Toy shops want a see-through toy quadcopter with propeller guards, for children of eight and over who like to watch the works turn. They fly it indoors and in calm weather outdoors, run into walls and furniture, and break things. A parent should be able to put one damaged rotor drive right at the kitchen table. The guards must come off by hand.

Our existing 2.4 GHz handset and single-cell lithium charger are kept, so the supply is 3.7 V. Toy safety rules ask that the battery cover opens only with a tool and that its fastener stays with the cover.

We are a toy maker with our own toolroom and assembly lines. Around us are the trade's usual suppliers: metal pressing and turning, die casting, plastics moulding and forming, plating, printing, foam, electronics, motors and batteries.

| Target | Value |
|---|---|
| Volume | 200,000 a year |
| Width over the guards | at most 430 mm |
| Height on the ground | at most 65 mm |
| Flying mass | at most 110 g |
| Hover power | 10 W at 3.7 V |
| Hover time on one charge | 0.11 h |
| Full lift at 3.7 V | at least 1.4 times the weight |
| Design load | 0.4 N upward at each rotor |
| Flat wall met in level flight at 0.5 m/s | no blade touches it |
| Blocked rotor | power off within 0.5 s |
| Exchange of one rotor drive | no tools, under one minute |
| Wrong exchange | a drive must not fit where it would turn the wrong way |
| Works cost | at most 9 euros |

The designer's answer:

**What hovering on 10 W asks**

I allow 85 g at first, but the pieces as drawn come to about 98 g, so I size the flight at that. Each rotor then carries 0.098 × 9.81 / 4 = 0.24 N in hover. The ideal power for this falls as the rotor grows: about 0.63 W for a 135 mm propeller and 1.3 W for a 65 mm one. Small propellers straight on their motors would need nearly twice the battery power, so I take 135 mm.

Rotor axes 114 mm from the centre stand 161 mm apart, which leaves 26 mm between neighbouring blade tips.

**Small motors need a gear**

I estimate 4,200 rpm and 2.6 mN m per rotor in hover. A 7 × 20 mm coreless brushed motor gives 0.74 mN m per ampere. Driving the propeller directly it would need 3.5 A, more than the 3.1 A it draws when blocked. Brushless motors would manage, but four of them with their controllers do not suit a 9 euro toy.

One spur stage of 9 and 60 teeth gives 6.67 to 1. At 85 % efficiency, hover needs 2.6 / (6.67 × 0.85 × 0.74) = 0.62 A, or 0.73 A with the idle current. At 1 A the rotor gets 3.7 mN m against the 3.5 it is rated for, and at 1.4 A over 5 mN m.

**The motor stands beside the shaft**

A motor under the gear wheel, pinion up, stacks a 0.9 mm floor, a 20 mm can and the 36.8 mm from wheel to cap. That is about 58 mm, and leaves only 7 mm of the height limit for a landing foot. I stand the motor beside the rotor's shaft instead, 10.35 mm inboard and pinion down. Its hood ends at 43.6 mm, about 1 mm under the blades, and the craft is 55 mm high.

**One moulding keeps the gears in mesh**

With teeth of module 0.3, the distance between the axes must not depend on how two shells close. A single ABS carrier holds the motor's sleeve and a tower with two sintered bronze bushes, 15.9 mm apart between centres. Lift pulls the shaft's collar up against a PTFE washer and the lower bush, and so pushes that bush further into its seat.

The wheel is acetal and the pinion PA6, a pair that can run dry. The shaft is 2 mm stainless steel. A ground flat drives the propeller and a cross screw keeps it on.

**A drive that pulls off whole**

Two large shells with all four arms in them would be cheap, but one broken drive would mean opening the craft and soldering. Arms held by screws need a tool. So each arm is a unit with motor, gears, rotor, lamps and foot, which slides 12 mm into a closed collar on the hub. A four-pole plug mates on the way in, and an acetal latch snaps into a window in the collar's floor.

Lift makes 0.4 N × 75 mm = 30 N mm at the collar's mouth. In the 14 × 12 mm arm that is below 2 MPa, so moulding sets the 0.9 mm wall and strength does not.

A rib under the root, left or right of centre by the rotor's direction, admits an arm only to the two collars of its own diagonal. This costs a second lower arm shell; the arm's other mouldings are common, except the propeller.

**A guard that gives**

A full ring round each rotor would add about 12 g in all and use up the mass limit. To save that, each guard is a bumper about 63 mm long on two slender struts. A flat wall still meets a bumper first from every side: on the diagonal, the worst direction, by about 13 mm.

At 0.5 m/s the craft carries 0.5 × 0.098 × 0.5² = 12 mJ. With the bumper's middle 6.4 mm clear of the blade tips, a linear spring would have to reach 2 × 12 / 6.4 = 3.8 N within that gap, and I expect struts of that length, 61 mm, to fold at 3 to 6 N. The width limit leaves room, so the bumper stands 14.4 mm clear, where 2 × 12 / 14.4 = 1.7 N is enough. Its struts are 69 mm long and may fold at (61 / 69)² = 0.78 of the force, which is still 2.3 to 4.7 N. The extra length costs about 0.4 g in all. The guard is PP, which bends a long way before it breaks. Two prongs carry it in the arm, and a barbed finger between them lets go at an estimated 10 to 25 N, well below the 50 N or so that the arm's latch holds.

**Hub and battery**

The 37 × 25 × 6 mm cell lies under the flight board in a bay that opens downward. Hover draws 4 × 0.73 A, plus 0.12 A for lamps and logic: 3.04 A. Over 0.11 h that is 0.33 Ah, so a 0.45 Ah cell keeps about a quarter in reserve. Full thrust takes 4.5 A, hence a keyed 9 A battery connector.

The door hooks in by a tab, snaps shut, and is locked by an M2 screw. The screw's thread cannot fall back through the door's tapped lip, so it stays with the door.

**What 200,000 a year asks of the shapes**

Clear sheet could be thermoformed, but not with collars, screw bosses and sockets. The shells are injection moulded in transparent ABS. The lower hub needs four slides for its collars; the upper arm shell avoids them by a stepped parting line. Shafts are headed from wire, because turning them from bar as thick as the collar would cut most of it away. Motors, bushes, screws, connectors and cell are bought.

**Wires and stopping**

Two motor leads and two lamp leads run inside each arm, past the root screw and between the latch's horns. The motor's pair climbs a channel in the hood. The board reads each motor's current through its own shunt and is to cut all four when one exceeds 2 A for 0.1 s. The button opens the main switch whatever the controller does.

**Assembly and service**

The hub is closed first: insert, board, then the dome with button and foam, and four screws from below. Each arm is built on the bench. Latch, plug and finished drive go into the lower shell, the upper shell closes over them, and four screws hold it. Arms push in, then come propellers, cross screws, caps and guards, and last the cell and door. To exchange a drive, press the latch's button under the arm and pull.

**Check against the brief**

- Volume: to be proved in production; the main pieces are moulded or headed.
- Width: met, 405 mm of at most 430. Height: met, 55 mm of at most 65.
- Mass: to be weighed. It is about 98 g as drawn, above my first allowance of 85 g; with the rings, less the 3 g to be saved, it will be about 107 g, close to the limit.
- Hover power: missed. 3.04 A × 3.7 V = 11.2 W; the extra mass is the main cause. 10 W allows only about 84 g, for which I see no cheap way. With the rings asked for below it will be about 12 W, by the sum still for 0.45 / 3.27 = 0.138 h to an empty cell: can you accept that?
- Hover time: to be tested; 0.45 / 3.04 = 0.148 h to an empty cell.
- Lift: to be tested with the rings on; estimated at 4 × 0.37 N, about 1.5 times the weight as drawn, but only 1.48 / (0.107 × 9.81) = 1.41 times with them.
- 0.4 N at each rotor: low stress in the arm; the blades are to be tested.
- Wall at 0.5 m/s: to be tested. The struts should fold at 2.3 N or more; 1.7 N is needed, or 0.110 × 0.5² / 0.0144 = 1.9 N at the mass limit.
- Blocked rotor: to be tested; it depends on the firmware.
- Exchange: no tools, met with a complete spare arm, its propeller already fitted; the time is to be tested.
- Wrong exchange: met for whole arms; open for a propeller changed alone.
- Guards off by hand: to be tested, against the estimated 10 to 25 N.
- Battery cover: met; it needs a screwdriver and keeps its screw.
- Handset and charger: not shown. The radio must be matched to your handset's protocol, and the GNB27 connector and the 0.45 Ah cell to your charger's plug and current.
- Cost: not costed. Brushed motors, common arm parts and an upper arm shell without slides serve it.

Besides the hover power one more need is missed, and that can't stay: the guards leave the blades open at the sides, to fingers and table corners. Each guard must become a full ring round its rotor. At 110 g the lift would be only 1.48 / (0.110 × 9.81) = 1.37 times the weight, so at least 3 g must be saved elsewhere. Where to save it has still to be worked out, and so has what holds the ring's sides off the blades: a PP ring of 73 mm radius, as thick as the bumper, gives 0.149 × 73³ / (1300 × 3⁴ / 12) = 6.6 mm when squeezed with 1 N. Some smaller points remain. Play of 0.1 mm a side lets an arm tilt by about 1 degree, which costs under 0.1 % of its lift. Either propeller fits any shaft, and the wrong one pushes down, so shaft and bore must still be keyed by direction. Within a diagonal only the lamp colour tells a nose arm from a tail arm, so spare arms must be marked. The cap pulls off with about 15 N and is a small part, so the pack must warn against giving the toy to children under three. At full thrust each motor gives off over 1 W inside an ABS sleeve, so its temperature needs a long flight test.

The model that follows still has the open guards. It can't be released until the rings and the weight saved for them are drawn in and tried.

design.py (build123d, millimetres) builds the pieces and their assembly, and ends with product, the parts list, where each made piece names the folder of its shop programs. Its other words: bodies: what moves as one, the first standing still; joins: how the copies of a body hold; joints: a tree, each at 0 in the pose drawn; holds_by: the pair that keeps a setting, or hand, or load; stops: copies that meet at the end of a range; couples: gears, screws, belts and cables; cables: drawn only; order: each copy with the way it comes from, and how far; show: about six seconds of the product at work; set: formed after fitting; yearly: how many are made in a year; spec: the ratings, loads, sizes and flows of such a product; turn: leaves its place by turning; drives: what moves each axis; balances: it walks, flies, swims or balances. Part 1 of 2:

FILE: design.py
"""Clear toy quadcopter with four geared rotors, plug-in arms and propeller guards."""

import functools
import math

from build123d import *


# ---- All mouldings. Heights are above the floor; the arm's pieces are drawn on the arm along +x.
WALL = 0.9  # the thinnest that fills in ABS
DRAFT = 1.0
RIB_DRAFT = 0.6
SEAM = 20.5  # where upper and lower shells meet
UP, DOWN = 1, -1
ARM_ANGLES = (0, 90, 180, 270)  # rear right, front right, front left, rear left
DIAGONALS = (45, 135, 225, 315)
NOSE_ANGLE, TAIL_ANGLE = 135, 315
CW, CCW = 1, -1
HANDS = (CW, CCW, CW, CCW)
BLADE_ANGLES = (82, 7, 82, 7)

# ---- Thread-forming screws
SCREW_D, SHELL_SCREW_L, SHORT_SCREW_L = 1.4, 5, 4
PROP_SCREW_D, PROP_SCREW_L = 1.2, 5
PILOT_D, CLEAR_D, WELL_D = 1.1, 1.6, 3.1
BOSS_D, WELL_BOSS_D = 3.2, 5.0
STAKE_PLAY, STAKE_LIP, STAKE_H = 0.1, 0.4, 0.4  # heat-staked pegs

# ---- Hub. A skin is (radius at the seam, height on the axis, height at its rim, edge radius).
CORE_TOP = (27.4, 32.4, 30.1, 3.0)
CAGE_TOP = (28.2, 33.6, 31.4, 3.4)
SHOULDER_TOP = (30.0, 32.9, 30.5, 3.0)
HUB_BOTTOM = 7.5
CORE_BOTTOM = (27.4, HUB_BOTTOM, 3.0)  # radius at the seam, height, bevel
BAND_BOTTOM = (28.2, 8.0, 2.6)
SHOULDER_BOTTOM = (30.0, 9.0, 3.4)
SHOULDER_W, BAND_W, CAGE_W = 23, 6, 36.6
DIMPLE = ((4.2, 15.8), (15.8, 4.2), (15.8, 15.8))  # the three-cornered recesses in the dome
CREST_R, CREST_W, CREST_H = 17.6, 1.0, 0.4  # the diamond ridge round the dome's panel
DOME_RIBS = (7, 8.8, 10.6)  # fine ribs on each side of the button
COLLAR_START, COLLAR_END, COLLAR_RIM, COLLAR_PLAY, COLLAR_LEAD = 27, 39, 1.8, 0.1, 0.4
GUSSET_FOOT, GUSSET_TOP, GUSSET_IN, GUSSET_OUT = 21.5, 26, 7.1, 8.15  # the collar's sides run on to the bay's wall
INLET_X, INLET_W, INLET_TOP = 26.2, 14, 15.5  # cooling air goes in under each collar
KEY_Y, KEY_W, KEY_H, KEY_PLAY = 3.7, 1.1, 1.0, 0.2  # a rib under the arm's root, left or right by its hand, and its groove in the collar
HUB_SCREW_R, HUB_SCREW_Z = 23.8, 19.0

# ---- Battery bay and door, drawn with the tail along +x
BAY_HALF, BAY_CORNER, BAY_ROOF, BAY_WALL = 19.3, 6.1, 15.8, 1.0
BAY_WINDOWS = [(-16, 3.5, -11.5, 11.9), (-14.5, -7.3, -16.8, -11), (5.5, 16, -11.5, 11.9)]  # vents; the board's lead drops out through the first two
CELL_L, CELL_W, CELL_T, CELL_TAPE = 37, 25, 6, 4
DOOR_T, DOOR_PLAY, DOOR_TAB_W, DOOR_TAB_L, DOOR_TAB_T, DOOR_SWING = 1.05, 0.2, 5, 1.2, 1.1, 15
DOOR_TOP = HUB_BOTTOM + WALL
DOOR_CATCH_X, DOOR_CATCH_W, DOOR_CATCH_Z, DOOR_BARB = -5.6, 3.6, 15.0, 0.35  # holds the door shut with about 6 N; the undone screw stands out as a handle
DOOR_SCREW_Y, DOOR_SCREW_Z, DOOR_SCREW_D, DOOR_SCREW_L, DOOR_SCREW_PITCH = 15.9, 9.0, 2, 6, 0.4
NECK_D, NECK_L, DOOR_WELL_D = 1.45, 3.5, 4.3  # the screw is wound through the door's tapped lip, and when undone hangs behind it by its thread
INSERT_D, INSERT_L, INSERT_Z, INSERT_BOSS_D = 3, 3, 12.4, 5.6
CELL_LEADS_AT, CELL_LEAD_D, CELL_HOLE_D, CELL_LEAD_Z, LEAD_GRIP_Y = (-1.5, 16.4), 1.1, 1.2, 17.3, 12.7
CELL_SOCKET_AT, CELL_PITCH, CELL_PIN_D = (-5, -16, 12.5), 2.7, 1.0  # GNB27 battery connector; its housing's sizes are estimates
CELL_SOCKET_L, CELL_SOCKET_W, CELL_SOCKET_H, CELL_PLUG_H = 6.4, 3.8, 6.5, 6
PAD_L, PAD_W, PAD_T, PAD_CORNER = 22, 14, 2, 2  # squeezed by 30 % under the cell

# ---- Flight board and button
BOARD_Z, BOARD_T, BOARD_HALF, BOARD_CORNER = 20.5, 0.8, 21, 12.7
BOARD_TOP = BOARD_Z + BOARD_T
BOARD_HOLES = [(sx * 16, sy * 9.2) for sx in (1, -1) for sy in (1, -1)]
PIN_PITCH, PIN_W, PIN_HOLE_D = 2.0, 0.5, 0.8  # 2 mm board connectors
ARM_PINS = [(k - 1.5) * PIN_PITCH for k in range(4)]
SOCKET_ROW, SOCKET_FACE, SOCKET_L, SOCKET_W, SOCKET_H = 17.3, 24.9, 6.3, 8.4, 2.4
PLUG_Z = BOARD_TOP + SOCKET_H / 2
PLUG_L, PLUG_W, PLUG_H, PLUG_PIN_L = 4.2, 9.6, 3.4, 3.6
PLUG_FLOAT, PLUG_GAP = 0.15, 0.5  # the plug finds its socket, and the arm's flange lands before the plug does
AERIAL_AT, BARO_AT = (-10.5, 13.5), (-10.5, -11.5)
FOAM_W, FOAM_T, FOAM_CORNER, FOAM_SEAT = 7, 8, 1, 29.2  # stuck to a ring in the dome; its bare end lies on the barometer, which dents it
SWITCH_W = 5.8  # body width, both ways
SWITCH_H = 7  # body height above the board
SWITCH_OUT = 10  # stem's top above the board when out
SWITCH_STEM = 2.8  # stem width, along the rows
SWITCH_STEM_Y = 2.8  # stem width, across the rows
SWITCH_TRAVEL = 2  # full travel
SWITCH_PIN = 2  # pin spacing in a row
SWITCH_ROW = 4.5  # distance between the two rows
SWITCH_CAP = []  # round push-on cap: diameter, top above the board
SWITCH_LOCK, SWITCH_HOLE_D = 1.3, 0.9  # it stays in by this much while the craft is on
SWITCH_PINS = [(k * SWITCH_PIN, s * SWITCH_ROW / 2) for s in (1, -1) for k in (-1, 0, 1)]
BUTTON_D, BUTTON_T, BUTTON_TOP, BUTTON_FLANGE = 10.6, 1.2, 33.8, 30.5  # level with the dome, so that only a fingertip takes it through its travel
BUTTON_BORE = 8.8  # the skirt goes down past the switch's corners with room all round
BUTTON_PLAY = 0.4  # over the flange; the tolerances under it come to about 0.3, and must not hold the switch down

# ---- Arm. A row is (x, half width, bottom, top).
ROOT_X = 26
ROOT, ROOT_END = (7.0, 16.0, 28.0), (6.88, 16.12, 27.88)  # the root tapers as the collar's bore does
ARM_STEP_X, ARM_NECK_X = 66, 84
ARM_ROWS = [(ROOT_X, *ROOT_END), (40, *ROOT), (ARM_STEP_X, 6.3, 16.6, 27.4), (ARM_STEP_X + 1, 5.8, 17.2, 27.0), (ARM_NECK_X, 5.6, 17.2, 26.8),
            (ARM_NECK_X + 1, 5.2, 17.6, 26.6), (103, 5.1, 17.6, 26.5)]
SPINE_W, SPINE_TOPS = 4.4, (28.3, 27.15)  # the raised strip along the arm, from the flange to the neck
ARM_EDGE_R, ROOT_LEAD = 1.7, 0.35
FLANGE_L, FLANGE_GAP = 1.4, 0.4  # the barb's hook needs half of this gap to drop in
ROOT_SCREW, ROOT_SCREW_Z, ROOT_TAB_Y, STEP_TAB_Y, TAB_H = (36.4, 4.3), SEAM + 1, 5.95, 5.35, 1.2  # a screw inside the collar, and tabs that line the shells up
PEG_X, PEG_D = ARM_NECK_X, 1.3
ROTOR_X = 114
POD_R, POD_WAIST_R, POD_NECK = 13, 16, 4.6
POD_TOP, POD_CROWN, POD_EDGE, POD_FLOOR, POD_DISH = 26.2, 27.8, 17.7, 15.0, 3.2
POD_SCREWS = [(121.6, 8.6), (121.6, -8.6), (94.4, 0)]
ARM_SCREWS = [*POD_SCREWS, ROOT_SCREW]
POD_SCREW_Z, POD_BOSS_TOP, POD_BOSS_BOTTOM = 22.4, 27.3, 15.9
HOOD_TOP, HOOD_BASE_R, HOOD_TOP_R, HOOD_VENT_D = 43.6, 5.85, 5.1, 4
LAMP_AT, LAMP_D, LAMP_Z, BEZEL_TOP = [(113, 7.2), (113, -7.2)], 3, 24.2, 28.1
FOOT_ROWS = [(16.0, 14, 11.0, 4.8), (7.4, 12.6, 8.4, 3.8), (5.2, 10.6, 5.2, 2.0), (0, 9.6, 4.0, 1.4)]  # height, length, width, corner
MOUTH_X, MOUTH_W, MOUTH_TOP = 118.6, 13.4, 27.9  # the raised socket for the guard
CHEEK_OUT, CHEEK_END_OUT = 7.4, 6.9  # its cheeks fill the corner between screw boss and wall, and are thinner at their inner ends

# ---- Latch of the arm
LATCH_Z, LATCH_T, LATCH_W = 17.6, 1.3, 6
LATCH_TIP, LATCH_CATCH, LATCH_END, LATCH_NOSE_W, LATCH_NOSE_T = 32.6, 35.5, 61.3, 4.6, 1.8
BARB_W, BARB_Z, BARB_HOOK = 3.4, 14.8, 12  # barb and window are undercut by this angle, so a pull draws the barb in; the nose yields at about 50 N
LATCH_BUTTON_X, LATCH_BUTTON_L, LATCH_BUTTON_W, LATCH_BUTTON_Z = 43.7, 4.4, 7.6, 14.9
LATCH_PEGS, LATCH_PEG_D = (55.5, 59.5), 1.5
LATCH_PLAY, LATCH_HORN_TOP, LATCH_STROKE = 0.3, 22.5, 0.85  # 0.6 at the button frees the barb; at the stop the leaf has 40 MPa
NOSE_RELIEF = 0.4  # a step under the root screw's boss, which the nose rises into

# ---- Drive
MODULE, PINION_TEETH, GEAR_TEETH, SHIFT, BACKLASH = 0.3, 9, 60, 0.4, 0.08
MOTOR_X = ROTOR_X - MODULE * (PINION_TEETH + GEAR_TEETH) / 2
MOTOR_D, MOTOR_L, MOTOR_SHAFT_D, MOTOR_SHAFT_L, MOTOR_NOSE_D = 7, 20, 1.0, 5, 2.5
DECK_T, DECK_STEP_X, SLEEVE_TOP, SLEEVE_D = 1.0, 118.9, 27.5, 9.3
DECK_TOP = SEAM + DECK_T
TOWER_D, TOWER_TOP = 6.3, 38.5
BUSH_D, BUSH_L, BUSH_PROUD = 4, 2.5, 0.2
WASHER_D, WASHER_T = 5, 0.3
PRESS, MOTOR_PRESS, BUSH_PRESS, PINION_PRESS = 0.08, 0.1, 0.06, 0.03  # on the diameter, into plastic
END_PLAY = 0.3  # between the shaft and the post in the foot, which holds it up while the propeller goes on
SHAFT_D, SHAFT_L, SHAFT_TOP, SHAFT_COLLAR_D, SHAFT_COLLAR_T = 2, 36.5, 52, 3.4, 0.7
FLAT_Y, FLAT_Z, FLAT_PLAY = 0.7, 47, 0.03  # the flat drives the propeller, and lines its screw up with the cross hole
JOURNAL_D = SHAFT_D - 0.04  # ground, above the collar; below it the shaft is knurled for the gear
COLLAR_TOP = SEAM - BUSH_PROUD - WASHER_T
GEAR_SEAT = COLLAR_TOP - SHAFT_COLLAR_T
GEAR_Z, GEAR_FACE, GEAR_HUB_D, GEAR_HUB_L, GEAR_RIM_R, GEAR_SPOKES = 18.1, 1.9, 4.4, 3.6, 7.6, 6
PINION_Z, PINION_FACE = 17.3, 3.1
CROSS_Z, CROSS_HOLE_D = 50.4, 1.25

# ---- Light board
LIGHT_T, LAMP_PITCH, LAMP_HOLE_D = 0.8, 2.54, 0.9
LIGHT_OUTLINE = [(107.8, 4.6), (107.8, 9.6), (118.3, 9.6), (118.3, 6.6), (119.7, 5.2), (121, 5.2)]
LIGHT_BAY_R = 3.7
LIGHT_PEGS, LIGHT_PEG_D = [(118.9, 2.9), (118.9, -2.9)], 1.2
LIGHT_LEADS = [(109.2, 6.0), (109.2, -6.0)]

# ---- Propeller. A row is (radius, leading edge y, trailing edge y, their heights, thickness).
PROP_R = 67.5
BLADE_ROWS = [(3, 2.6, -2.6, 47.6, 47.2, 1.3), (8, 3.8, -4.7, 48.7, 46.5, 1.3), (13, 5.1, -7.6, 49.6, 45.2, 1.2), (18, 6.3, -10.5, 50.1, 43.7, 1.1),
              (22.5, 7.0, -12.1, 50.4, 42.8, 1.05), (27, 6.9, -11.6, 50.5, 43.4, 1.0), (33, 6.5, -10.5, 50.5, 44.5, 0.95), (41, 6.0, -9.0, 50.5, 45.9, 0.9),
              (50, 5.4, -7.4, 50.5, 47.3, 0.85), (58, 4.8, -6.0, 50.6, 48.5, 0.8), (63, 4.5, -5.1, 50.6, 49.1, 0.8), (PROP_R, 4.2, -4.3, 50.6, 49.5, 0.8)]
BLADE_CAMBER, BLADE_EDGE, BLADE_TIP_R = 0.035, 0.6, 2.5  # edges blunt and thick enough to fill
PROP_SLEEVE_D, PROP_HUB_D, PROP_HUB_Z, PROP_TOP = 5.4, 8.9, 46.6, 52.9
PROP_BOTTOM = TOWER_TOP + BUSH_PROUD + END_PLAY + 0.2  # it seats on the shaft's tip before it meets the bush
PROP_SCREW_Y, PROP_PILOT_D, PROP_WELL_D, PROP_CORE_D, PROP_CORE_TOP = 2.0, 1.0, 2.6, 3.3, 45
CAP_D, CAP_Z, CAP_CENTRE = 8.6, 48.4, 50.6
CAP_PRESS, CAP_LAND_TOP = 0.03, 50  # a short, light seat only centres the cap
BEAD_Z, BEAD_H, BEAD_RAMP, PIP_W = 49.1, 0.1, 0.7, 0.8  # three pips click into a groove on the hub; the cap comes off with about 15 N
NOTCH_W, NOTCH_H = 3.6, 0.8  # for a fingernail under the cap's rim

# ---- Guard. A row of a strut is (x, bottom, widest line, top).
STRUT_ANGLE, STRUT_W, STRUT_Y = 15, 2.2, 3.8
GUARD_Z, GUARD_H, BUMPER_Z, BUMPER_W = 24, 4.9, 49.4, 3
STRUT_ROWS = [(126.6, 21.6, GUARD_Z, 26.4), (141, 21.7, GUARD_Z, 26.3), (145, 22.6, 24.6, 26.7), (187.5, 31.5, 33.3, 35.0), (190.3, 33.6, 36.0, 38.0),
              (196.0, 44.0, BUMPER_Z, 49.9), (198.4, 48.7, BUMPER_Z, 50.2)]
BUMPER_LINE = [(195, 31.3), (201.4, 13.7), (197.4, 5.3)]  # its middle is 14.4 mm clear of the blade tips, room for the struts to give
# Two stiff prongs, tied at their tips, carry the guard; a finger between them only keeps it in: on with about 7 N, off with 10 to 25 N
PRONG_TIP, PRONG_ROOT, GUARD_WEB, GUARD_ROOT_END, GUARD_ROOT_W = 118.8, 125.8, 127, 129, 10.2
PRONG_IN, PRONG_OUT, PRONG_PLAY, PRONG_LEAD, PRONG_TIE = 2.3, 4.4, 0.05, 0.7, 1.1
FINGER_TIP, FINGER_CATCH, FINGER_W, FINGER_T, FINGER_BARB = 120.9, 122.2, 2.6, 1.3, 0.55

ON_FLOOR = (Align.CENTER, Align.CENTER, Align.MIN)


def tan(degrees):
    return math.tan(math.radians(degrees))


def turned(point, angle):
    """A point of the plan, or of space, turned about the hub's axis."""
    v = Vector(*point).rotate(Axis.Z, angle)
    return [round(c, 3) for c in (v.X, v.Y, v.Z)[:len(point)]]


def mirrored(half):
    """A line on the +y side, and its mirror image on the way back."""
    return [*half, *[(x, -y) for x, y in reversed(half)]]


# ---- Features. Each has its size at z0 and draws in toward z1.
def post(places, d, z0, z1, draft=RIB_DRAFT, mode=Mode.ADD):
    """Round bosses, pegs or cored holes."""
    high = abs(z1 - z0)
    with Locations(*[Location((x, y, z0), (0 if z1 > z0 else 180, 0, 0)) for x, y in places]):
        if draft:
            Cone(d / 2, d / 2 - high * tan(draft), high, align=ON_FLOOR, mode=mode)
        else:
            Cylinder(d / 2, high, align=ON_FLOOR, mode=mode)


def bore(places, d, z0, z1, draft=0):
    post(places, d, z0, z1, draft, Mode.SUBTRACT)


def lead_in(places, d, z, side, size=0.3):
    """The chamfer at the mouth of a hole that opens toward that side."""
    post(places, d + 2 * size, z, z - side * (size + 0.1), 45, Mode.SUBTRACT)


def stakes(places, hole_d, z0, z1):
    """Pegs through a piece that lies between z0 and z1, with their ends melted over it."""
    post(places, hole_d - STAKE_PLAY, z0, z1, 0)
    post(places, hole_d + 2 * STAKE_LIP, z1, z1 + STAKE_H, 0)


def rib(x0, x1, y0, y1, z0, z1, angles=(0,), draft=RIB_DRAFT, mode=Mode.ADD):
    """A four-sided rib or window, repeated at these angles about the hub's axis."""
    length, width, high = x1 - x0, y1 - y0, abs(z1 - z0)
    lean = high * tan(draft)
    base = Plane((x0, y1, z0), (1, 0, 0), (0, -1, 0)) if z1 > z0 else Plane((x0, y0, z0), (1, 0, 0), (0, 1, 0))
    solid = Solid.make_wedge(length, high, width, lean, lean, length - lean, width - lean, base)
    add([solid.rotate(Axis.Z, a) for a in angles], mode=mode)


def window(x0, x1, y0, y1, z0, z1, angles=(0,), draft=RIB_DRAFT):
    rib(x0, x1, y0, y1, z0, z1, angles, draft, Mode.SUBTRACT)


def both_sides(y0, y1):
    return (y0, y1), (-y1, -y0)


def octagon(half, corner, z=0):
    with BuildSketch(Plane.XY.offset(z)) as outline:
        Rectangle(2 * half, 2 * half)
        chamfer(outline.vertices(), corner)
    return outline.sketch


# ---- Skins. Each is the half on one side of the seam; inset = WALL gives the room inside it.
def arm_section(row, side, inset, lean=0):
    x, half, bottom, top = row
    half, high = half - inset, (top - SEAM if side == UP else SEAM - bottom) - inset
    with BuildSketch(Plane.YZ) as section:
        Polygon(*[(side * y, side * z) for y, z in ((half, 0), (half - high * tan(1.5), high), (high * tan(1.5) - half, high), (-half, 0))], align=None)
        fillet([v for v in section.vertices() if abs(v.Y) > 0.1], ARM_EDGE_R - inset)
    return Pos(x, 0, SEAM) * Rot(0, side * lean, 0) * section.sketch


def sleeve(x0, x1, side, inset):
    """A length of the arm root's section, with draft on both ends."""
    with BuildPart() as body:
        extrude(arm_section((x0 - 1, *ROOT), side, inset), amount=x1 - x0 + 2, dir=(1, 0, 0))
        rib(x0, x1, -12, 12, SEAM, SEAM + side * 12, draft=DRAFT, mode=Mode.INTERSECT)
    return body.part


def pod_outline(inset, z):
    """A disc that flows into the arm through two hollow arcs."""
    rise = POD_NECK + POD_WAIST_R
    run = math.sqrt((POD_R + POD_WAIST_R) ** 2 - rise ** 2)
    share = (POD_R - inset) / (POD_R + POD_WAIST_R)
    neck, tangent = (ROTOR_X - run, POD_NECK - inset), (ROTOR_X - run * share, rise * share)
    with BuildSketch(Plane.XY.offset(z)) as outline:
        with BuildLine():
            for s in (1, -1):
                TangentArc((neck[0], s * neck[1]), (tangent[0], s * tangent[1]), tangent=(1, 0))
            ThreePointArc(tangent, (ROTOR_X + POD_R - inset, 0), (tangent[0], -tangent[1]))
            Line(neck, (neck[0], -neck[1]))
        make_face()
    return outline.sketch


def plan_rounded(x, z, length, width, corner):
    with BuildSketch(Plane.XY.offset(z)) as outline:
        with Locations((x, 0)):
            RectangleRounded(length, width, corner)
    return outline.sketch


@functools.cache
def arm_skin(side, inset=0.0):
    with BuildPart() as skin:
        rows = [(x + (inset if x == ROOT_X else -inset * 0.6), *rest) for x, *rest in ARM_ROWS]
        if not inset:  # the lead-in of the root
            half, bottom, top = ROOT_END
            rows[:1] = [(ROOT_X, half - ROOT_LEAD, bottom + ROOT_LEAD, top - ROOT_LEAD), (ROOT_X + 2 * ROOT_LEAD, *ROOT_END)]
        loft([arm_section(row, side, inset, DRAFT if k == 0 else 0) for k, row in enumerate(rows)], ruled=True)
        if side == UP:
            start, end = COLLAR_END + FLANGE_GAP + 0.4 + inset, ARM_NECK_X + 1 - inset
            with BuildSketch(Plane.XZ):
                Polygon((start, SEAM + 1), (end + 4, SEAM + 1), (end, SPINE_TOPS[1] - inset), (start + 0.2, SPINE_TOPS[0] - inset), align=None)
            extrude(amount=SPINE_W / 2 - inset, both=True)
            with BuildPart() as pod:
                loft([pod_outline(inset, SEAM), pod_outline(inset + 0.15, POD_TOP - inset)], ruled=True)
                fillet(pod.edges().group_by(Axis.Z)[-1].sort_by(Axis.X)[1:], 1.8 - inset)
            with Locations((ROTOR_X, 0, POD_TOP - 0.2 - inset * 1.04)):
                Cone(POD_R - 2.2, 4.4, POD_CROWN - POD_TOP + 0.2, align=ON_FLOOR)
            with BuildPart() as hood:
                with Locations((MOTOR_X, 0, SEAM + 1)):
                    Cone(HOOD_BASE_R - inset, HOOD_TOP_R - inset, HOOD_TOP - SEAM - 1 - inset, align=ON_FLOOR)
                fillet(hood.edges().sort_by(Axis.Z)[-1], 1.2 - inset)
            # the channel for the motor's leads
            loft([plan_rounded(MOTOR_X - 3.5, z, length - 2 * inset, width - 2 * inset, 1.3 - inset)
                  for z, length, width in ((SEAM + 1, 6.6, 5.0), (HOOD_TOP - 0.01 - inset, 4.4, 4.0))], ruled=True)
        else:
            loft([pod_outline(inset, SEAM), pod_outline(inset + 0.1, POD_EDGE + inset * 0.55), pod_outline(POD_DISH + inset * 0.3, POD_FLOOR + inset)], ruled=True)
            loft([plan_rounded(ROTOR_X, z + inset * (1 if k in (0, 3) else 0.4), length - 2.05 * inset, width - 2.05 * inset, corner - inset)
                  for k, (z, length, width, corner) in enumerate(FOOT_ROWS)], ruled=True)
    return skin.part


@functools.cache
def dome(skin, inset):
    radius, crown, rim, edge = skin
    corner = (radius - inset - (rim - SEAM) * tan(1.5), rim - inset)
    with BuildPart() as body:
        with BuildSketch(Plane.XZ) as profile:
            with BuildLine():
                Polyline((0, crown - inset), (0, SEAM), (radius - inset, SEAM), corner)
                TangentArc((0, crown - inset), corner, tangent=(1, 0))
            make_face()
            fillet(profile.vertices().sort_by_distance((*corner, 0))[0], edge - inset)
        revolve(axis=Axis.Z)
    return body.part.rotate(Axis.Z, 37)


@functools.cache
def bowl(skin, inset):
    radius, floor, bevel = skin
    with BuildPart() as body:
        with BuildSketch(Plane.XZ) as profile:
            Polygon((0, SEAM), (0, floor + inset), (radius - bevel - inset * 0.42, floor + inset), (radius - 0.3 - inset, floor + bevel + inset * 0.42),
                    (radius - inset, SEAM), align=None)
            fillet([v for v in profile.vertices() if v.X > 1 and v.Y < SEAM - 1], 2 - inset)
        revolve(axis=Axis.Z)
    return body.part.rotate(Axis.Z, 37)


def cross_of(body, width, angles, side):
    """What two crossed bars of that width cut out of a body."""
    with BuildPart() as bars:
        rib(-40, 40, -width / 2, width / 2, SEAM, SEAM + side * 16, angles[:2], 1.5)
        add(body, mode=Mode.INTERSECT)
    return bars.part


def diamond(radius, z0, z1):
    with BuildPart() as body:
        with BuildSketch(Plane.XY.offset(z0)) as outline:
            RegularPolygon(radius, 4)
            fillet(outline.vertices(), radius - CREST_R + 5)
        extrude(amount=z1 - z0)
    return body.part


@functools.cache
def cage():
    """The raised panel on the dome, with four recesses, which runs down between the arms as four bands."""
    with BuildPart() as body:
        with BuildSketch(Plane.XY.offset(SEAM)) as outline:
            Rectangle(CAGE_W, CAGE_W)
            for angle in DIAGONALS[:2]:
                Rectangle(70, BAND_W + 0.4, rotation=angle)
            fillet([v for v in outline.vertices() if math.hypot(v.X, v.Y) < 30], 5)
        extrude(amount=15, taper=DRAFT)
        add(dome(CAGE_TOP, 0), mode=Mode.INTERSECT)
        with BuildSketch(Plane.XY.offset(SEAM)) as dimples:
            with PolarLocations(0, 4):
                Polygon(*DIMPLE, align=None)
            fillet(dimples.vertices(), 1.1)
        extrude(amount=15, mode=Mode.SUBTRACT)
    return body.part


@functools.cache
def hub_skin(side, inset=0.0):
    with BuildPart() as skin:
        if side == UP:
            add(dome(CORE_TOP, inset))
            add(shoulders(inset))
            if inset:
                add(dome(CAGE_TOP, inset * 1.1) & diamond(CREST_R + 1, SEAM, 40))
                add(bands(inset))
            else:
                add(cage())
        else:
            add(bowl(CORE_BOTTOM, inset))
            add(cross_of(bowl(SHOULDER_BOTTOM, inset), SHOULDER_W - 2 * inset, ARM_ANGLES, DOWN))
            if not inset:
                add(cross_of(bowl(BAND_BOTTOM, 0), BAND_W + 0.4, DIAGONALS, DOWN))
    return skin.part


def bands(inset):
    """The hollows behind the cage's four bands."""
    with BuildPart() as bars:
        rib(HUB_SCREW_R - 0.3, 40, inset - BAND_W / 2 - 0.2, BAND_W / 2 + 0.2 - inset, SEAM, SEAM + 16, DIAGONALS, DRAFT)
        add(dome(CAGE_TOP, inset), mode=Mode.INTERSECT)
    return bars.part


def shoulders(inset):
    """The four raised arches that the collars grow out of."""
    half, top = SHOULDER_W / 2 - inset * 1.3, SHOULDER_TOP[1] - 0.4 - inset
    with BuildPart() as arches:
        with BuildSketch(*[Rot(0, 0, a) * Plane.YZ.offset(CAGE_W / 2 - 1.5 + inset * 2).location for a in ARM_ANGLES]) as arch:
            Polygon((-half, SEAM), (half, SEAM), (half - 0.3, top), (0.3 - half, top), align=None)
            fillet(arch.vertices().group_by(Axis.Y)[-1], 4.5 - inset)
        extrude(amount=20)
        add(dome(SHOULDER_TOP, inset), mode=Mode.INTERSECT)
    return arches.part


def bay(grow, z0, z1):
    """The battery bay's room, grown by so much all round."""
    with BuildPart() as room:
        grow += (HUB_BOTTOM - z0) * tan(DRAFT)
        extrude(octagon(BAY_HALF + grow, BAY_CORNER + grow * 0.58, z0), amount=z1 - z0, taper=DRAFT)
    return room.part.rotate(Axis.Z, TAIL_ANGLE)


HUB_SCREWS = [turned((HUB_SCREW_R, 0), a) for a in DIAGONALS]
DOOR_SCREW = turned((0, DOOR_SCREW_Y), TAIL_ANGLE)


# ---- Hub
def collar_notches():
    """Where the upper shell straddles the collars, which locate it."""
    notch = sleeve(ROOT_X - 2, COLLAR_END + 2, UP, -WALL - 2 * COLLAR_PLAY)
    return [notch.rotate(Axis.Z, a) for a in ARM_ANGLES]


def make_upper_hub():
    with BuildPart() as inside:
        post([BARO_AT], FOAM_W, 33, FOAM_SEAT)
        bore([BARO_AT], FOAM_W - 2.1, FOAM_SEAT, 33, RIB_DRAFT)
        post(HUB_SCREWS, BOSS_D + 0.1, 33, SEAM)
        rib(HUB_SCREW_R, 30, -0.55, 0.55, 33, SEAM, DIAGONALS)
        post([(0, 0)], BUTTON_D + 2.3, 34, BUTTON_FLANGE + BUTTON_PLAY)
    with BuildPart() as crest:
        add(diamond(CREST_R + CREST_W * math.sqrt(2), SEAM, 40))
        add(diamond(CREST_R, SEAM, 40), mode=Mode.SUBTRACT)
        for y0, y1 in (side for y in DOME_RIBS for side in both_sides(y - 0.4, y + 0.4)):
            rib(0.5, 8, y0, y1, CAGE_TOP[2], 36, (NOSE_ANGLE,), 0)
        add(dome(CAGE_TOP, -CREST_H), mode=Mode.INTERSECT)
    with BuildPart() as shell:
        add(hub_skin(UP))
        add(crest.part)
        add(hub_skin(UP, WALL) - inside.part, mode=Mode.SUBTRACT)
        add(collar_notches(), mode=Mode.SUBTRACT)
        bore(HUB_SCREWS, PILOT_D, SEAM, SEAM + 6.5)
        lead_in(HUB_SCREWS, PILOT_D, SEAM, DOWN, 0.2)
        bore([(0, 0)], BUTTON_D + 0.4, BUTTON_FLANGE - 1, 35)
    return shell.part


def collar_bore(hand):
    """The room for an arm's root and for the key of its hand, with a lead-in at the mouth."""
    with BuildPart() as room:
        for side in (UP, DOWN):
            loft([arm_section(row, side, -COLLAR_PLAY) for row in ARM_ROWS[:2]], ruled=True)
            loft([arm_section((COLLAR_END + dx, *ROOT), side, -grow) for dx, grow in ((-0.7, 0), (0.1, COLLAR_LEAD + 0.2), (12, COLLAR_LEAD + 0.4))], ruled=True)
        for x, play in ((ROOT_X, KEY_PLAY - 0.1), (COLLAR_END + 12, KEY_PLAY + 0.12)):
            with BuildSketch(Plane.YZ.offset(x)):
                with Locations((hand * KEY_Y, ROOT[1] - KEY_H - play)):
                    Rectangle(KEY_W + 2 * play, 3, align=(Align.CENTER, Align.MIN))
        loft(ruled=True)
    return room.part


def between_gussets():
    with BuildPart() as room:
        rib(GUSSET_FOOT - 3, COLLAR_START + 0.1, -GUSSET_IN, GUSSET_IN, 30, HUB_BOTTOM)
    return room.part


def inlet():
    with BuildPart() as room:
        rib(INLET_X, COLLAR_END, -INLET_W / 2, INLET_W / 2, HUB_BOTTOM - 0.5, INLET_TOP)
    return room.part


def collar(hand):
    """A closed tube, still without its bore, on two gussets that carry the arm's moment to the bay's wall and roof."""
    roof_top = BAY_ROOF + WALL
    with BuildPart() as tube:
        rib(GUSSET_FOOT - 2, COLLAR_START + 4, -GUSSET_OUT, GUSSET_OUT, HUB_BOTTOM, SEAM)
        add(hub_skin(DOWN, WALL / 2), mode=Mode.INTERSECT)
        add([bay(WALL / 2, HUB_BOTTOM - 1, SEAM + 1), inlet()], mode=Mode.SUBTRACT)
        for side, start in ((UP, GUSSET_FOOT), (DOWN, ROOT_X)):
            add(sleeve(start, COLLAR_END, side, -WALL - COLLAR_PLAY))
            add(sleeve(COLLAR_END - COLLAR_RIM, COLLAR_END, side, -1.5))
        half = KEY_W / 2 + KEY_PLAY + WALL
        rib(ROOT_X, COLLAR_END - 0.1, hand * KEY_Y - half, hand * KEY_Y + half, ROOT[1], ROOT[1] - KEY_H - KEY_PLAY - WALL)
        add(between_gussets(), mode=Mode.SUBTRACT)
        with BuildSketch(Plane.XZ):
            Polygon((0, roof_top - 0.1), (GUSSET_FOOT, roof_top - 0.1), (COLLAR_START + 0.1, GUSSET_TOP), (COLLAR_START + 0.2, 31), (0, 31), align=None)
        extrude(amount=GUSSET_OUT + 1, both=True, mode=Mode.SUBTRACT)
    return tube.part


def latch_window():
    """The hole in the collar's floor, undercut like the barb."""
    top, start, catch = ROOT[1] - COLLAR_PLAY, LATCH_TIP - LATCH_PLAY - FLANGE_GAP, LATCH_CATCH + 0.05
    with BuildPart() as hole:
        with BuildSketch(Plane.XZ):
            Polygon((start, top + 0.5), (start, top - 3), (catch + 3 * tan(BARB_HOOK), top - 3), (catch - 0.5 * tan(BARB_HOOK), top + 0.5), align=None)
        extrude(amount=BARB_W / 2 + LATCH_PLAY, both=True)
    return hole.part


def make_lower_hub():
    tail, roof_top = (TAIL_ANGLE,), BAY_ROOF + WALL
    with BuildPart() as inside:
        add(bay(BAY_WALL, HUB_BOTTOM, roof_top))
        post(BOARD_HOLES, BOSS_D, roof_top, BOARD_Z)
        post(HUB_SCREWS, WELL_BOSS_D + 0.2, HUB_BOTTOM, SEAM)
        rib(HUB_SCREW_R, 30, -1.6, 1.6, HUB_BOTTOM, SEAM, DIAGONALS)
    with BuildPart() as in_bay:
        post([DOOR_SCREW], INSERT_BOSS_D, BAY_ROOF + 1, INSERT_Z)
        rib(-1.9, 1.9, DOOR_SCREW_Y, 22, BAY_ROOF + 1, INSERT_Z, tail)
        beside_cell, beside_socket = CELL_W / 2 + 0.3, CELL_SOCKET_AT[1] - CELL_SOCKET_W / 2 - 0.2
        for x in (10.5, -10.5):  # ribs that keep the cell and its connector in place, and that the door lies on
            rib(x - 0.55, x + 0.55, beside_cell, 22, BAY_ROOF + 1, DOOR_TOP, tail)
        for x in (-4.4, 5.5):
            rib(x - 0.55, x + 0.55, -22, beside_socket, BAY_ROOF + 1, DOOR_TOP, tail)
        rib(CELL_SOCKET_AT[0] + 2, CELL_SOCKET_AT[0] + CELL_SOCKET_H + CELL_PLUG_H + 1, -beside_cell - 1.15, -beside_cell + 0.1, BAY_ROOF + 1, BAY_ROOF - 4.4, tail)
    with BuildPart() as grip:  # takes the pull on the board's lead off its solder joints
        x = CELL_LEADS_AT[0]
        rib(x - CELL_PITCH - 0.4, x + CELL_PITCH + 0.4, LEAD_GRIP_Y - 0.5, LEAD_GRIP_Y + 0.5, roof_top, CELL_LEAD_Z + 1.5, tail)
        for dx in (CELL_PITCH / 2, -CELL_PITCH / 2):
            window(x + dx - CELL_LEAD_D / 2, x + dx + CELL_LEAD_D / 2, LEAD_GRIP_Y - 1, LEAD_GRIP_Y + 1, CELL_LEAD_Z + 1.5, roof_top, tail, 0)
    collars, bores = {hand: collar(hand) for hand in (CW, CCW)}, {hand: collar_bore(hand) for hand in (CW, CCW)}
    with BuildPart() as shell:
        add(hub_skin(DOWN))
        add(hub_skin(DOWN, WALL) - inside.part, mode=Mode.SUBTRACT)
        add(bay(0, HUB_BOTTOM - 1, BAY_ROOF) - in_bay.part, mode=Mode.SUBTRACT)
        add([inlet().rotate(Axis.Z, a) for a in ARM_ANGLES], mode=Mode.SUBTRACT)
        add([collars[hand].rotate(Axis.Z, a) for hand, a in zip(HANDS, ARM_ANGLES)])
        add([bores[hand].rotate(Axis.Z, a) for hand, a in zip(HANDS, ARM_ANGLES)], mode=Mode.SUBTRACT)
        add([latch_window().rotate(Axis.Z, a) for a in ARM_ANGLES], mode=Mode.SUBTRACT)
        add(grip.part)
        for sides in BAY_WINDOWS:
            window(*sides, BAY_ROOF - 0.1, roof_top + 0.1, tail, 0)
        add(door_slots(), mode=Mode.SUBTRACT)
        bore(HUB_SCREWS, WELL_D + 0.2, HUB_BOTTOM - 1, HUB_SCREW_Z, RIB_DRAFT)
        bore(HUB_SCREWS, CLEAR_D, HUB_SCREW_Z, SEAM)
        bore(BOARD_HOLES, PILOT_D, BOARD_Z, roof_top)
        lead_in(BOARD_HOLES, PILOT_D, BOARD_Z, UP, 0.2)
        bore([DOOR_SCREW], INSERT_D, INSERT_Z, INSERT_Z + INSERT_L)
        bore([DOOR_SCREW], DOOR_SCREW_D + 0.3, INSERT_Z, roof_top)
    return shell.part


def door_slots():
    """Open up through the bay's roof, so that the mould needs no slide for the ledges of the door's tab and catch."""
    with BuildPart() as slots:
        rib(-DOOR_TAB_W / 2 - 0.4, DOOR_TAB_W / 2 + 0.4, -BAY_HALF - 1.6, -BAY_HALF + 1.2, BAY_ROOF + 2, DOOR_TOP, (TAIL_ANGLE,))
        rib(DOOR_CATCH_X - DOOR_CATCH_W / 2 - 0.4, DOOR_CATCH_X + DOOR_CATCH_W / 2 + 0.4, BAY_HALF - 2, BAY_HALF + 1.2, BAY_ROOF + 2, DOOR_CATCH_Z, (TAIL_ANGLE,))
    return slots.part


def make_door():
    top, face, edge, screw = DOOR_TOP, DOOR_TOP - DOOR_T, BAY_HALF - DOOR_PLAY, [(0, DOOR_SCREW_Y)]
    barb = BAY_HALF - (DOOR_CATCH_Z - HUB_BOTTOM) * tan(DRAFT) + DOOR_BARB
    with BuildPart() as door:
        extrude(octagon(edge, BAY_CORNER, face), amount=DOOR_T)
        rib(-DOOR_TAB_W / 2, DOOR_TAB_W / 2, -edge, DOOR_T - edge, top, top + 0.1, draft=0)
        rib(-DOOR_TAB_W / 2, DOOR_TAB_W / 2, -BAY_HALF - DOOR_TAB_L, DOOR_T - edge, top + 0.1, top + 0.1 + DOOR_TAB_T, draft=0)
        with BuildSketch(Plane.YZ.offset(DOOR_CATCH_X)) as catch:
            Polygon((edge - 0.15, top), (edge - 0.07, DOOR_CATCH_Z - 0.05), (barb, DOOR_CATCH_Z + 0.4), (barb, DOOR_CATCH_Z + 0.6), (edge - 0.3, DOOR_CATCH_Z + 1.7),
                    (edge - DOOR_T - 0.1, DOOR_CATCH_Z + 1.7), (edge - DOOR_T - 0.25, top), align=None)
        extrude(amount=DOOR_CATCH_W / 2, both=True)
        window(DOOR_CATCH_X - DOOR_CATCH_W / 2, DOOR_CATCH_X + DOOR_CATCH_W / 2, edge - 0.15, BAY_HALF, face, top, draft=0)  # lets the mould draw from under the barb
        rib(CELL_SOCKET_AT[0] + 1, CELL_SOCKET_AT[0] + CELL_SOCKET_H + CELL_PLUG_H - 1, CELL_SOCKET_AT[1] - 0.5, CELL_SOCKET_AT[1] + 0.5, top, CELL_SOCKET_AT[2] - CELL_SOCKET_L / 2)
        post(screw, DOOR_WELL_D + 2 * WALL, top, DOOR_SCREW_Z + WALL)
        post(screw, DOOR_SCREW_D + 0.3 + 2 * WALL, DOOR_SCREW_Z + WALL, INSERT_Z)
        bore(screw, DOOR_WELL_D, face, DOOR_SCREW_Z, RIB_DRAFT)
        bore(screw, DOOR_SCREW_D, DOOR_SCREW_Z, INSERT_Z)  # the lip, tapped M2
        bore(screw, DOOR_SCREW_D + 0.3, INSERT_Z, DOOR_SCREW_Z + WALL, RIB_DRAFT)
        with BuildSketch(Plane.XY.offset(face)):  # vents on both sides of the pad
            with GridLocations(29.2, 4.0, 2, 6):
                SlotOverall(6.0, 2.4)
            with GridLocations(4.0, 20.4, 5, 2):
                SlotOverall(4.4, 2.4, rotation=90)
            with Locations(*[(x, -DOOR_SCREW_Y) for x in (-11, 11)]):
                SlotOverall(4.4, 2.4)
        extrude(amount=DOOR_T, mode=Mode.SUBTRACT)
        for x in (-7, 7):  # nail grips
            rib(x - 2.5, x + 2.5, DOOR_SCREW_Y - 0.5, DOOR_SCREW_Y + 0.5, face, face - 0.4)
    return door.part


def make_button():
    r, roof, rim = BUTTON_D / 2, BUTTON_TOP - BUTTON_T, BUTTON_FLANGE - BUTTON_T
    with BuildPart() as button:
        with BuildSketch(Plane.XZ) as profile:
            Polygon((0, BOARD_TOP + SWITCH_OUT), (0.9, BOARD_TOP + SWITCH_OUT), (0.95, roof), (BUTTON_BORE / 2 - 0.05, roof), (BUTTON_BORE / 2, rim),
                    (r + 0.9, rim), (r + 0.9, BUTTON_FLANGE), (r, BUTTON_FLANGE), (r - 0.05, BUTTON_TOP), (0, BUTTON_TOP), align=None)
            fillet(profile.vertices().group_by(Axis.Y)[-1].sort_by(Axis.X)[-1], 0.5)
        revolve(axis=Axis.Z)
    return button.part


def cell_pins():
    """Where the board's lead is soldered: plus, minus."""
    x, y = CELL_LEADS_AT
    return [turned((x - s * CELL_PITCH / 2, y), TAIL_ANGLE) for s in (1, -1)]


def make_flight_board():
    with BuildPart() as board:
        extrude(octagon(BOARD_HALF, BOARD_CORNER), amount=BOARD_T)
        bore(BOARD_HOLES, CLEAR_D, 0, BOARD_T)
        bore([turned((SOCKET_ROW, y), a) for a in ARM_ANGLES for y in ARM_PINS] + [AERIAL_AT], PIN_HOLE_D, 0, BOARD_T)
        bore(cell_pins(), CELL_HOLE_D, 0, BOARD_T)
        bore(SWITCH_PINS, SWITCH_HOLE_D, 0, BOARD_T)
    return board.part


def make_baro_foam():
    with BuildPart() as foam:
        extrude(plan_rounded(0, 0, FOAM_W, FOAM_W, FOAM_CORNER), amount=FOAM_T)
    return foam.part


def make_cell_pad():
    with BuildPart() as pad:
        extrude(plan_rounded(0, 0, PAD_L, PAD_W, PAD_CORNER), amount=PAD_T)
    return pad.part


# ---- Arm
def plug_seat(z0, z1):
    """A rib on each side of the plug, and one behind it, in two parts with the leads between them."""
    for y0, y1 in both_sides(3.8, 8):
        rib(ROOT_X + WALL + PLUG_L + 2 * PLUG_FLOAT, ROOT_X + WALL + PLUG_L + 1.4, y0, y1, z0, z1)
    for y0, y1 in both_sides(PLUG_W / 2 + PLUG_FLOAT, 8):
        rib(ROOT_X + WALL + PLUG_L / 2 - 0.55, ROOT_X + WALL + PLUG_L / 2 + 0.55, y0, y1, z0, z1)


def plug_notch():
    """Where the plug's nose passes the end of the upper shell."""
    with BuildPart() as notch:
        rib(ROOT_X - 1, ROOT_X + WALL + 0.3, -SOCKET_W / 2 - 0.2, SOCKET_W / 2 + 0.2, SEAM, PLUG_Z + SOCKET_H / 2 + 0.2)
    return notch.part


def guard_mouth():
    """The socket that the guard's root and prongs slide into, with a pocket in its roof for the finger's barb."""
    top, half = GUARD_Z + GUARD_H / 2 + 0.1, PRONG_OUT + PRONG_PLAY + (GUARD_Z - SEAM) * tan(RIB_DRAFT)
    with BuildPart() as mouth:
        rib(PRONG_TIP + 0.2, PRONG_ROOT, -half, half, SEAM, top)
        rib(PRONG_ROOT - 0.15, GUARD_ROOT_END + 1, -GUARD_ROOT_W / 2 - 0.2, GUARD_ROOT_W / 2 + 0.2, SEAM, top)
        rib(FINGER_TIP - 0.3, FINGER_CATCH, -FINGER_W / 2 - 0.3, FINGER_W / 2 + 0.3, top - 0.1, top + FINGER_BARB - 0.05)
        with BuildSketch(Plane.XZ):  # the lead-in
            Polygon((ROTOR_X + POD_R - 0.7, top), (GUARD_ROOT_END, top), (GUARD_ROOT_END, top + 0.5), (ROTOR_X + POD_R + 0.1, top + 0.5), align=None)
        extrude(amount=GUARD_ROOT_W / 2, both=True)
    return mouth.part


def make_upper_arm():
    with BuildPart() as hump:
        post([(ROTOR_X, 0)], 2 * POD_R + 0.6, SEAM, MOUTH_TOP, 1.5)
        rib(MOUTH_X - 0.2, 135, -MOUTH_W / 2, MOUTH_W / 2, SEAM, MOUTH_TOP, draft=1.5, mode=Mode.INTERSECT)
        fillet(hump.edges().group_by(Axis.Z)[-1], 0.5)
    with BuildPart() as inside:
        post(POD_SCREWS[:2], WELL_BOSS_D + 0.2, 29, SEAM)
        post(POD_SCREWS[2:], WELL_BOSS_D + 0.1, 29, DECK_TOP)
        post([ROOT_SCREW], WELL_BOSS_D + 0.1, 29, SEAM)
        post([(PEG_X, 0)], 2.3, 29, SEAM)
        for y0, y1 in both_sides(2.6, 8):  # the latch's stop
            rib(LATCH_BUTTON_X - 0.55, LATCH_BUTTON_X + 0.55, y0, y1, 29, LATCH_HORN_TOP + LATCH_STROKE)
        rib(ARM_STEP_X - 2.5, ARM_STEP_X - 1.5, -8, 8, 29, SEAM + 4.5)
        plug_seat(29, SEAM)
        rib(ROOT_X, ROOT_X + WALL + PLUG_L, -0.55, 0.55, 29, PLUG_Z + PLUG_H / 2 + PLUG_FLOAT)
        for y0, y1 in both_sides(2.7, 6):  # keep the motor from riding up out of mesh
            rib(MOTOR_X - 0.5, MOTOR_X + 0.5, y0, y1, HOOD_TOP, DECK_TOP + MOTOR_L + 0.3)
        for y0, y1 in both_sides(PRONG_OUT - 0.2, CHEEK_OUT):  # the cheeks that the guard's prongs bear on
            rib(LIGHT_OUTLINE[-1][0] + 0.3, 130, y0, y1, 29, SEAM)
        for y0, y1 in both_sides(PRONG_OUT - 0.2, CHEEK_END_OUT):  # their inner ends clear the light board
            rib(PRONG_TIP + 0.5, POD_SCREWS[0][0], y0, y1, 29, DECK_TOP + LIGHT_T + 0.7)
    with BuildPart() as shell:
        add(arm_skin(UP))
        add(sleeve(COLLAR_END + FLANGE_GAP, COLLAR_END + FLANGE_L, UP, -1.1))
        add(hump.part)
        post(POD_SCREWS[:2], WELL_BOSS_D + 0.1, SEAM, POD_BOSS_TOP)
        post(POD_SCREWS[2:], WELL_BOSS_D, POD_TOP, POD_BOSS_TOP)
        post(LAMP_AT, LAMP_D + 2.4, POD_TOP - 0.5, BEZEL_TOP, 3)
        add(arm_skin(UP, WALL) - inside.part, mode=Mode.SUBTRACT)
        post([(PEG_X, 0)], PEG_D, SEAM, SEAM - 1.6, 1.5)
        window(DECK_STEP_X, 135, -20, 20, SEAM - 1, DECK_TOP, draft=0)
        window(LATCH_TIP, LATCH_BUTTON_X, 0, LATCH_NOSE_W / 2 + LATCH_PLAY, SEAM, SEAM + NOSE_RELIEF)
        add([guard_mouth(), plug_notch()], mode=Mode.SUBTRACT)
        for places, seat in ((POD_SCREWS, POD_SCREW_Z), ([ROOT_SCREW], ROOT_SCREW_Z)):
            bore(places, WELL_D + 0.1, POD_BOSS_TOP + 1, seat, RIB_DRAFT)
        bore(ARM_SCREWS, CLEAR_D, POD_SCREW_Z, SEAM)
        bore([(ROTOR_X, 0)], TOWER_D + 0.2, POD_TOP - 1, POD_CROWN + 1)
        bore(LAMP_AT, LAMP_D + 0.4, POD_TOP - 2, BEZEL_TOP)
        bore([(MOTOR_X, 0)], HOOD_VENT_D, HOOD_TOP - 2, HOOD_TOP)
    return shell.part


def lower_arm(hand):
    step_rib, root_rib = (ARM_STEP_X - 2.5, ARM_STEP_X - 1.5), (ROOT_SCREW[0] - 0.5, ROOT_SCREW[0] + 0.5)
    post_top = SHAFT_TOP - SHAFT_L - END_PLAY
    with BuildPart() as inside:
        post(ARM_SCREWS, BOSS_D + 0.2, 14, SEAM)
        rib(ROOT_SCREW[0] - 1.3, ROOT_SCREW[0] + 1.3, ROOT_SCREW[1], 8, 14, SEAM)
        post([(PEG_X, 0)], BOSS_D + 0.1, 14, SEAM)
        rib(*step_rib, -8, 8, 14, SEAM)
        rib(*root_rib, -8, -ROOT_TAB_Y + 1.1, 14, SEAM)
        for x in LATCH_PEGS:
            rib(x - 1.4, x + 1.4, -LATCH_W / 2, LATCH_W / 2, 14, LATCH_Z)
        loft([plan_rounded(ROTOR_X, z, length, width, 0.2) for z, length, width in ((0, 1.15, 6.4), (post_top, WALL, 2.2))], ruled=True)
    with BuildPart() as shell:
        add(arm_skin(DOWN))
        add(sleeve(COLLAR_END + FLANGE_GAP, COLLAR_END + FLANGE_L, DOWN, -1.1))
        rib(ROOT_X + 1.2, COLLAR_END + FLANGE_GAP + 0.3, hand * KEY_Y - KEY_W / 2, hand * KEY_Y + KEY_W / 2, ROOT[1] + 0.5, ROOT[1] - KEY_H)
        post(POD_SCREWS[:2], WELL_BOSS_D + 0.1, SEAM, POD_EDGE + 0.5)
        post(POD_SCREWS[:2], WELL_BOSS_D + 0.1 - 2 * (SEAM - POD_EDGE - 0.5) * tan(RIB_DRAFT), POD_EDGE + 0.5, POD_BOSS_BOTTOM, 27)
        post(POD_SCREWS[2:], BOSS_D + 0.4, POD_EDGE + 0.5, POD_BOSS_BOTTOM, 10)
        add(arm_skin(DOWN, WALL) - inside.part, mode=Mode.SUBTRACT)
        for (x0, x1), (y0, y1) in ((root_rib, (-ROOT_TAB_Y, WALL + 0.1 - ROOT_TAB_Y)), *((step_rib, ys) for ys in both_sides(STEP_TAB_Y - 1, STEP_TAB_Y))):
            rib(x0 + 0.08, x1 - 0.08, y0, y1, SEAM, SEAM + TAB_H, draft=5)
        for y0, y1 in both_sides(2.5, 3.4):  # the plug lies on these
            rib(ROOT_X + WALL + 0.3, ROOT_X + WALL + PLUG_L - 1, y0, y1, ROOT[1] + 0.5, PLUG_Z - PLUG_H / 2)
            rib(ROOT_X + 0.4, ROOT_X + WALL + 1, y0, y1, ROOT[1] + 0.5, SEAM)
        stakes([(x, 0) for x in LATCH_PEGS], LATCH_PEG_D, LATCH_Z, LATCH_Z + LATCH_T)
        window(LATCH_TIP - LATCH_PLAY, LATCH_CATCH + LATCH_PLAY + 0.2, -BARB_W / 2 - LATCH_PLAY, BARB_W / 2 + LATCH_PLAY, LATCH_Z, ROOT[1] - 0.5, draft=0)
        extrude(plan_rounded(LATCH_BUTTON_X, ROOT[1] - 0.5, LATCH_BUTTON_L + 0.6, LATCH_BUTTON_W + 0.6, 1.5), amount=2, mode=Mode.SUBTRACT)
        bore(ARM_SCREWS, PILOT_D, SEAM, POD_BOSS_BOTTOM + WALL)
        lead_in(ARM_SCREWS, PILOT_D, SEAM, UP, 0.2)
        bore([(PEG_X, 0)], PEG_D + 0.1, SEAM, SEAM - 2)
    return shell.part


def make_lower_arm():
    return lower_arm(CW)


def make_ccw_lower_arm():
    return lower_arm(CCW)

def make_latch():
    top, ledge = LATCH_Z + LATCH_T, ROOT[1] - COLLAR_PLAY
    toe = LATCH_CATCH + (ledge - BARB_Z) * tan(BARB_HOOK)
    with BuildPart() as latch:
        extrude(plan_rounded((LATCH_BUTTON_X + LATCH_END) / 2, LATCH_Z, LATCH_END - LATCH_BUTTON_X, LATCH_W, 0.8), amount=LATCH_T)
        extrude(plan_rounded((LATCH_TIP + LATCH_BUTTON_X) / 2, (LATCH_Z + top) / 2, LATCH_BUTTON_X - LATCH_TIP, LATCH_NOSE_W, 0.5), amount=LATCH_NOSE_T / 2, both=True)
        with BuildSketch(Plane.XZ):
            Polygon((LATCH_TIP, LATCH_Z), (LATCH_TIP, BARB_Z + 1.6), (LATCH_CATCH - 0.5, BARB_Z), (toe, BARB_Z), (LATCH_CATCH, ledge), (LATCH_CATCH, LATCH_Z), align=None)
        extrude(amount=BARB_W / 2, both=True)
        loft([plan_rounded(LATCH_BUTTON_X, z, LATCH_BUTTON_L - s, LATCH_BUTTON_W - s, 1.2) for z, s in ((top, 0), (LATCH_BUTTON_Z, 0.15))], ruled=True)
        for y0, y1 in both_sides(LATCH_BUTTON_W / 2 - 1, LATCH_BUTTON_W / 2):  # horns that meet the stop, with the leads between them
            rib(LATCH_BUTTON_X - 1, LATCH_BUTTON_X + 1, y0, y1, top, LATCH_HORN_TOP)
        window(LATCH_BUTTON_X - 1.1, LATCH_BUTTON_X + 1.1, -2.6, 2.6, top + 0.5, LATCH_BUTTON_Z + 1.1, draft=DRAFT)
        bore([(x, 0) for x in LATCH_PEGS], LATCH_PEG_D, LATCH_Z, top)
    return latch.part


def motor_seat():
    """The sleeve's bore has draft, but for three straight lands that grip the can."""
    with BuildPart() as seat:
        post([(0, 0)], MOTOR_D + 0.44, SLEEVE_TOP, DECK_TOP)
        window(0, MOTOR_D, -0.6, 0.6, DECK_TOP, SLEEVE_TOP, (0, 120, 240))
        post([(0, 0)], MOTOR_D - MOTOR_PRESS, DECK_TOP, SLEEVE_TOP, 0)
    return seat.part


def make_carrier():
    motor, rotor = [(MOTOR_X, 0)], [(ROTOR_X, 0)]
    seat_l, waist = BUSH_L - BUSH_PROUD, (SEAM + TOWER_TOP) / 2
    with BuildPart() as carrier:
        with BuildSketch(Plane.XY.offset(SEAM)):
            with Locations(*rotor):
                Circle(POD_R)
            with Locations(*POD_SCREWS[:2]):
                Circle(WELL_BOSS_D / 2 + 0.05)
            with Locations((DECK_STEP_X + 0.1, 0)):
                Rectangle(20, 40, align=(Align.MIN, Align.CENTER), mode=Mode.INTERSECT)
            Polygon(*mirrored([(MOTOR_X, 3.6), (ROTOR_X, 4.6), (DECK_STEP_X + 1, 6)]), align=None)
            with Locations(*motor):
                Circle(SLEEVE_D / 2)
            SlotCenterPoint(((MOTOR_X + POD_SCREWS[2][0]) / 2, 0), POD_SCREWS[2], 3.8)
        extrude(amount=DECK_T)
        post(motor, SLEEVE_D, DECK_TOP, SLEEVE_TOP)
        post(rotor, TOWER_D, DECK_TOP, TOWER_TOP)
        rib(MOTOR_X + 2, ROTOR_X, -0.5, 0.5, DECK_TOP, POD_TOP - 1.2)
        stakes(LIGHT_PEGS, LIGHT_PEG_D, DECK_TOP, DECK_TOP + LIGHT_T)
        with Locations(*motor):
            add(motor_seat(), mode=Mode.SUBTRACT)
        lead_in(motor, MOTOR_D - MOTOR_PRESS, SLEEVE_TOP, UP, 0.25)
        window(MOTOR_X - 6, MOTOR_X - 1, -1.9, 1.9, SLEEVE_TOP, DECK_TOP)  # splits the sleeve, and lets the leads down
        bore(motor, 4.2, SEAM, DECK_TOP)
        for z, side in ((TOWER_TOP, UP), (SEAM, DOWN)):
            bore(rotor, BUSH_D - BUSH_PRESS, z, z - side * seat_l)
            lead_in(rotor, BUSH_D - BUSH_PRESS, z, side, 0.2)
            bore(rotor, 3.4, z, waist, RIB_DRAFT)
        bore(POD_SCREWS, CLEAR_D, SEAM, DECK_TOP)
    return carrier.part


def light_outline():
    with BuildSketch() as outline:
        Polygon(*mirrored(LIGHT_OUTLINE)[::-1], align=None)
        Polygon(*mirrored([(LIGHT_OUTLINE[0][0] - 1, LIGHT_OUTLINE[0][1]), (LIGHT_OUTLINE[0][0] + 2, LIGHT_OUTLINE[0][1]), (ROTOR_X, LIGHT_BAY_R)])[::-1], align=None, mode=Mode.SUBTRACT)
        with Locations((ROTOR_X, 0)):
            Circle(LIGHT_BAY_R, mode=Mode.SUBTRACT)
    return outline.sketch


def make_light_board():
    with BuildPart() as board:
        extrude(light_outline(), amount=LIGHT_T)
        bore(LIGHT_PEGS, LIGHT_PEG_D, 0, LIGHT_T)
        bore([(x + s * LAMP_PITCH / 2, y) for x, y in LAMP_AT for s in (1, -1)], LAMP_HOLE_D, 0, LIGHT_T)
        bore(LIGHT_LEADS, PIN_HOLE_D, 0, LIGHT_T)
    return board.part


# ---- Rotor. These pieces are drawn on their own axis.
def gear_outline(teeth, shift, addendum, z):
    """Involute teeth of 20 degrees, the first along +x."""
    pitch_r, alpha = MODULE * teeth / 2, math.radians(20)
    base_r, root_r, tip_r = pitch_r * math.cos(alpha), pitch_r + MODULE * (shift - 1.25), pitch_r + MODULE * (shift + addendum)
    thick = MODULE * (math.pi / 2 + 2 * shift * math.tan(alpha)) - BACKLASH / 2

    def flank(r, tooth, way):
        at = math.acos(min(base_r / r, 1))
        angle = 2 * math.pi * tooth / teeth + way * (thick / (2 * pitch_r) + math.tan(alpha) - alpha - math.tan(at) + at)
        return r * math.cos(angle), r * math.sin(angle), z

    edges, mid_r = [], (max(root_r, base_r) + tip_r) / 2
    for k in range(teeth):
        edges += [Edge.make_three_point_arc(*[flank(r, k, -1) for r in (root_r, mid_r, tip_r)]), Edge.make_line(flank(tip_r, k, -1), flank(tip_r, k, 1)),
                  Edge.make_three_point_arc(*[flank(r, k, 1) for r in (tip_r, mid_r, root_r)]), Edge.make_line(flank(root_r, k, 1), flank(root_r, k + 1, -1))]
    return Face(Wire(edges))


def make_main_gear():
    with BuildPart() as gear:
        extrude(gear_outline(GEAR_TEETH, -SHIFT, 1, GEAR_Z), amount=GEAR_FACE)
        bore([(0, 0)], 2 * GEAR_RIM_R, GEAR_Z, GEAR_Z + GEAR_FACE)
        rib(0, GEAR_RIM_R + 0.3, -0.6, 0.6, GEAR_Z, GEAR_SEAT, [k * 360 / GEAR_SPOKES for k in range(GEAR_SPOKES)], 0)
        post([(0, 0)], GEAR_HUB_D, GEAR_SEAT, GEAR_SEAT - GEAR_HUB_L, DRAFT)
        bore([(0, 0)], SHAFT_D - PRESS, GEAR_SEAT, GEAR_SEAT - GEAR_HUB_L)
        lead_in([(0, 0)], SHAFT_D - PRESS, GEAR_SEAT, UP)
    return gear.part


def make_pinion():
    with BuildPart() as pinion:
        extrude(gear_outline(PINION_TEETH, SHIFT, 0.85, PINION_Z), amount=PINION_FACE)
        bore([(0, 0)], MOTOR_SHAFT_D - PINION_PRESS, PINION_Z, PINION_Z + PINION_FACE)
        lead_in([(0, 0)], MOTOR_SHAFT_D - PINION_PRESS, PINION_Z + PINION_FACE, UP, 0.1)
    return pinion.part
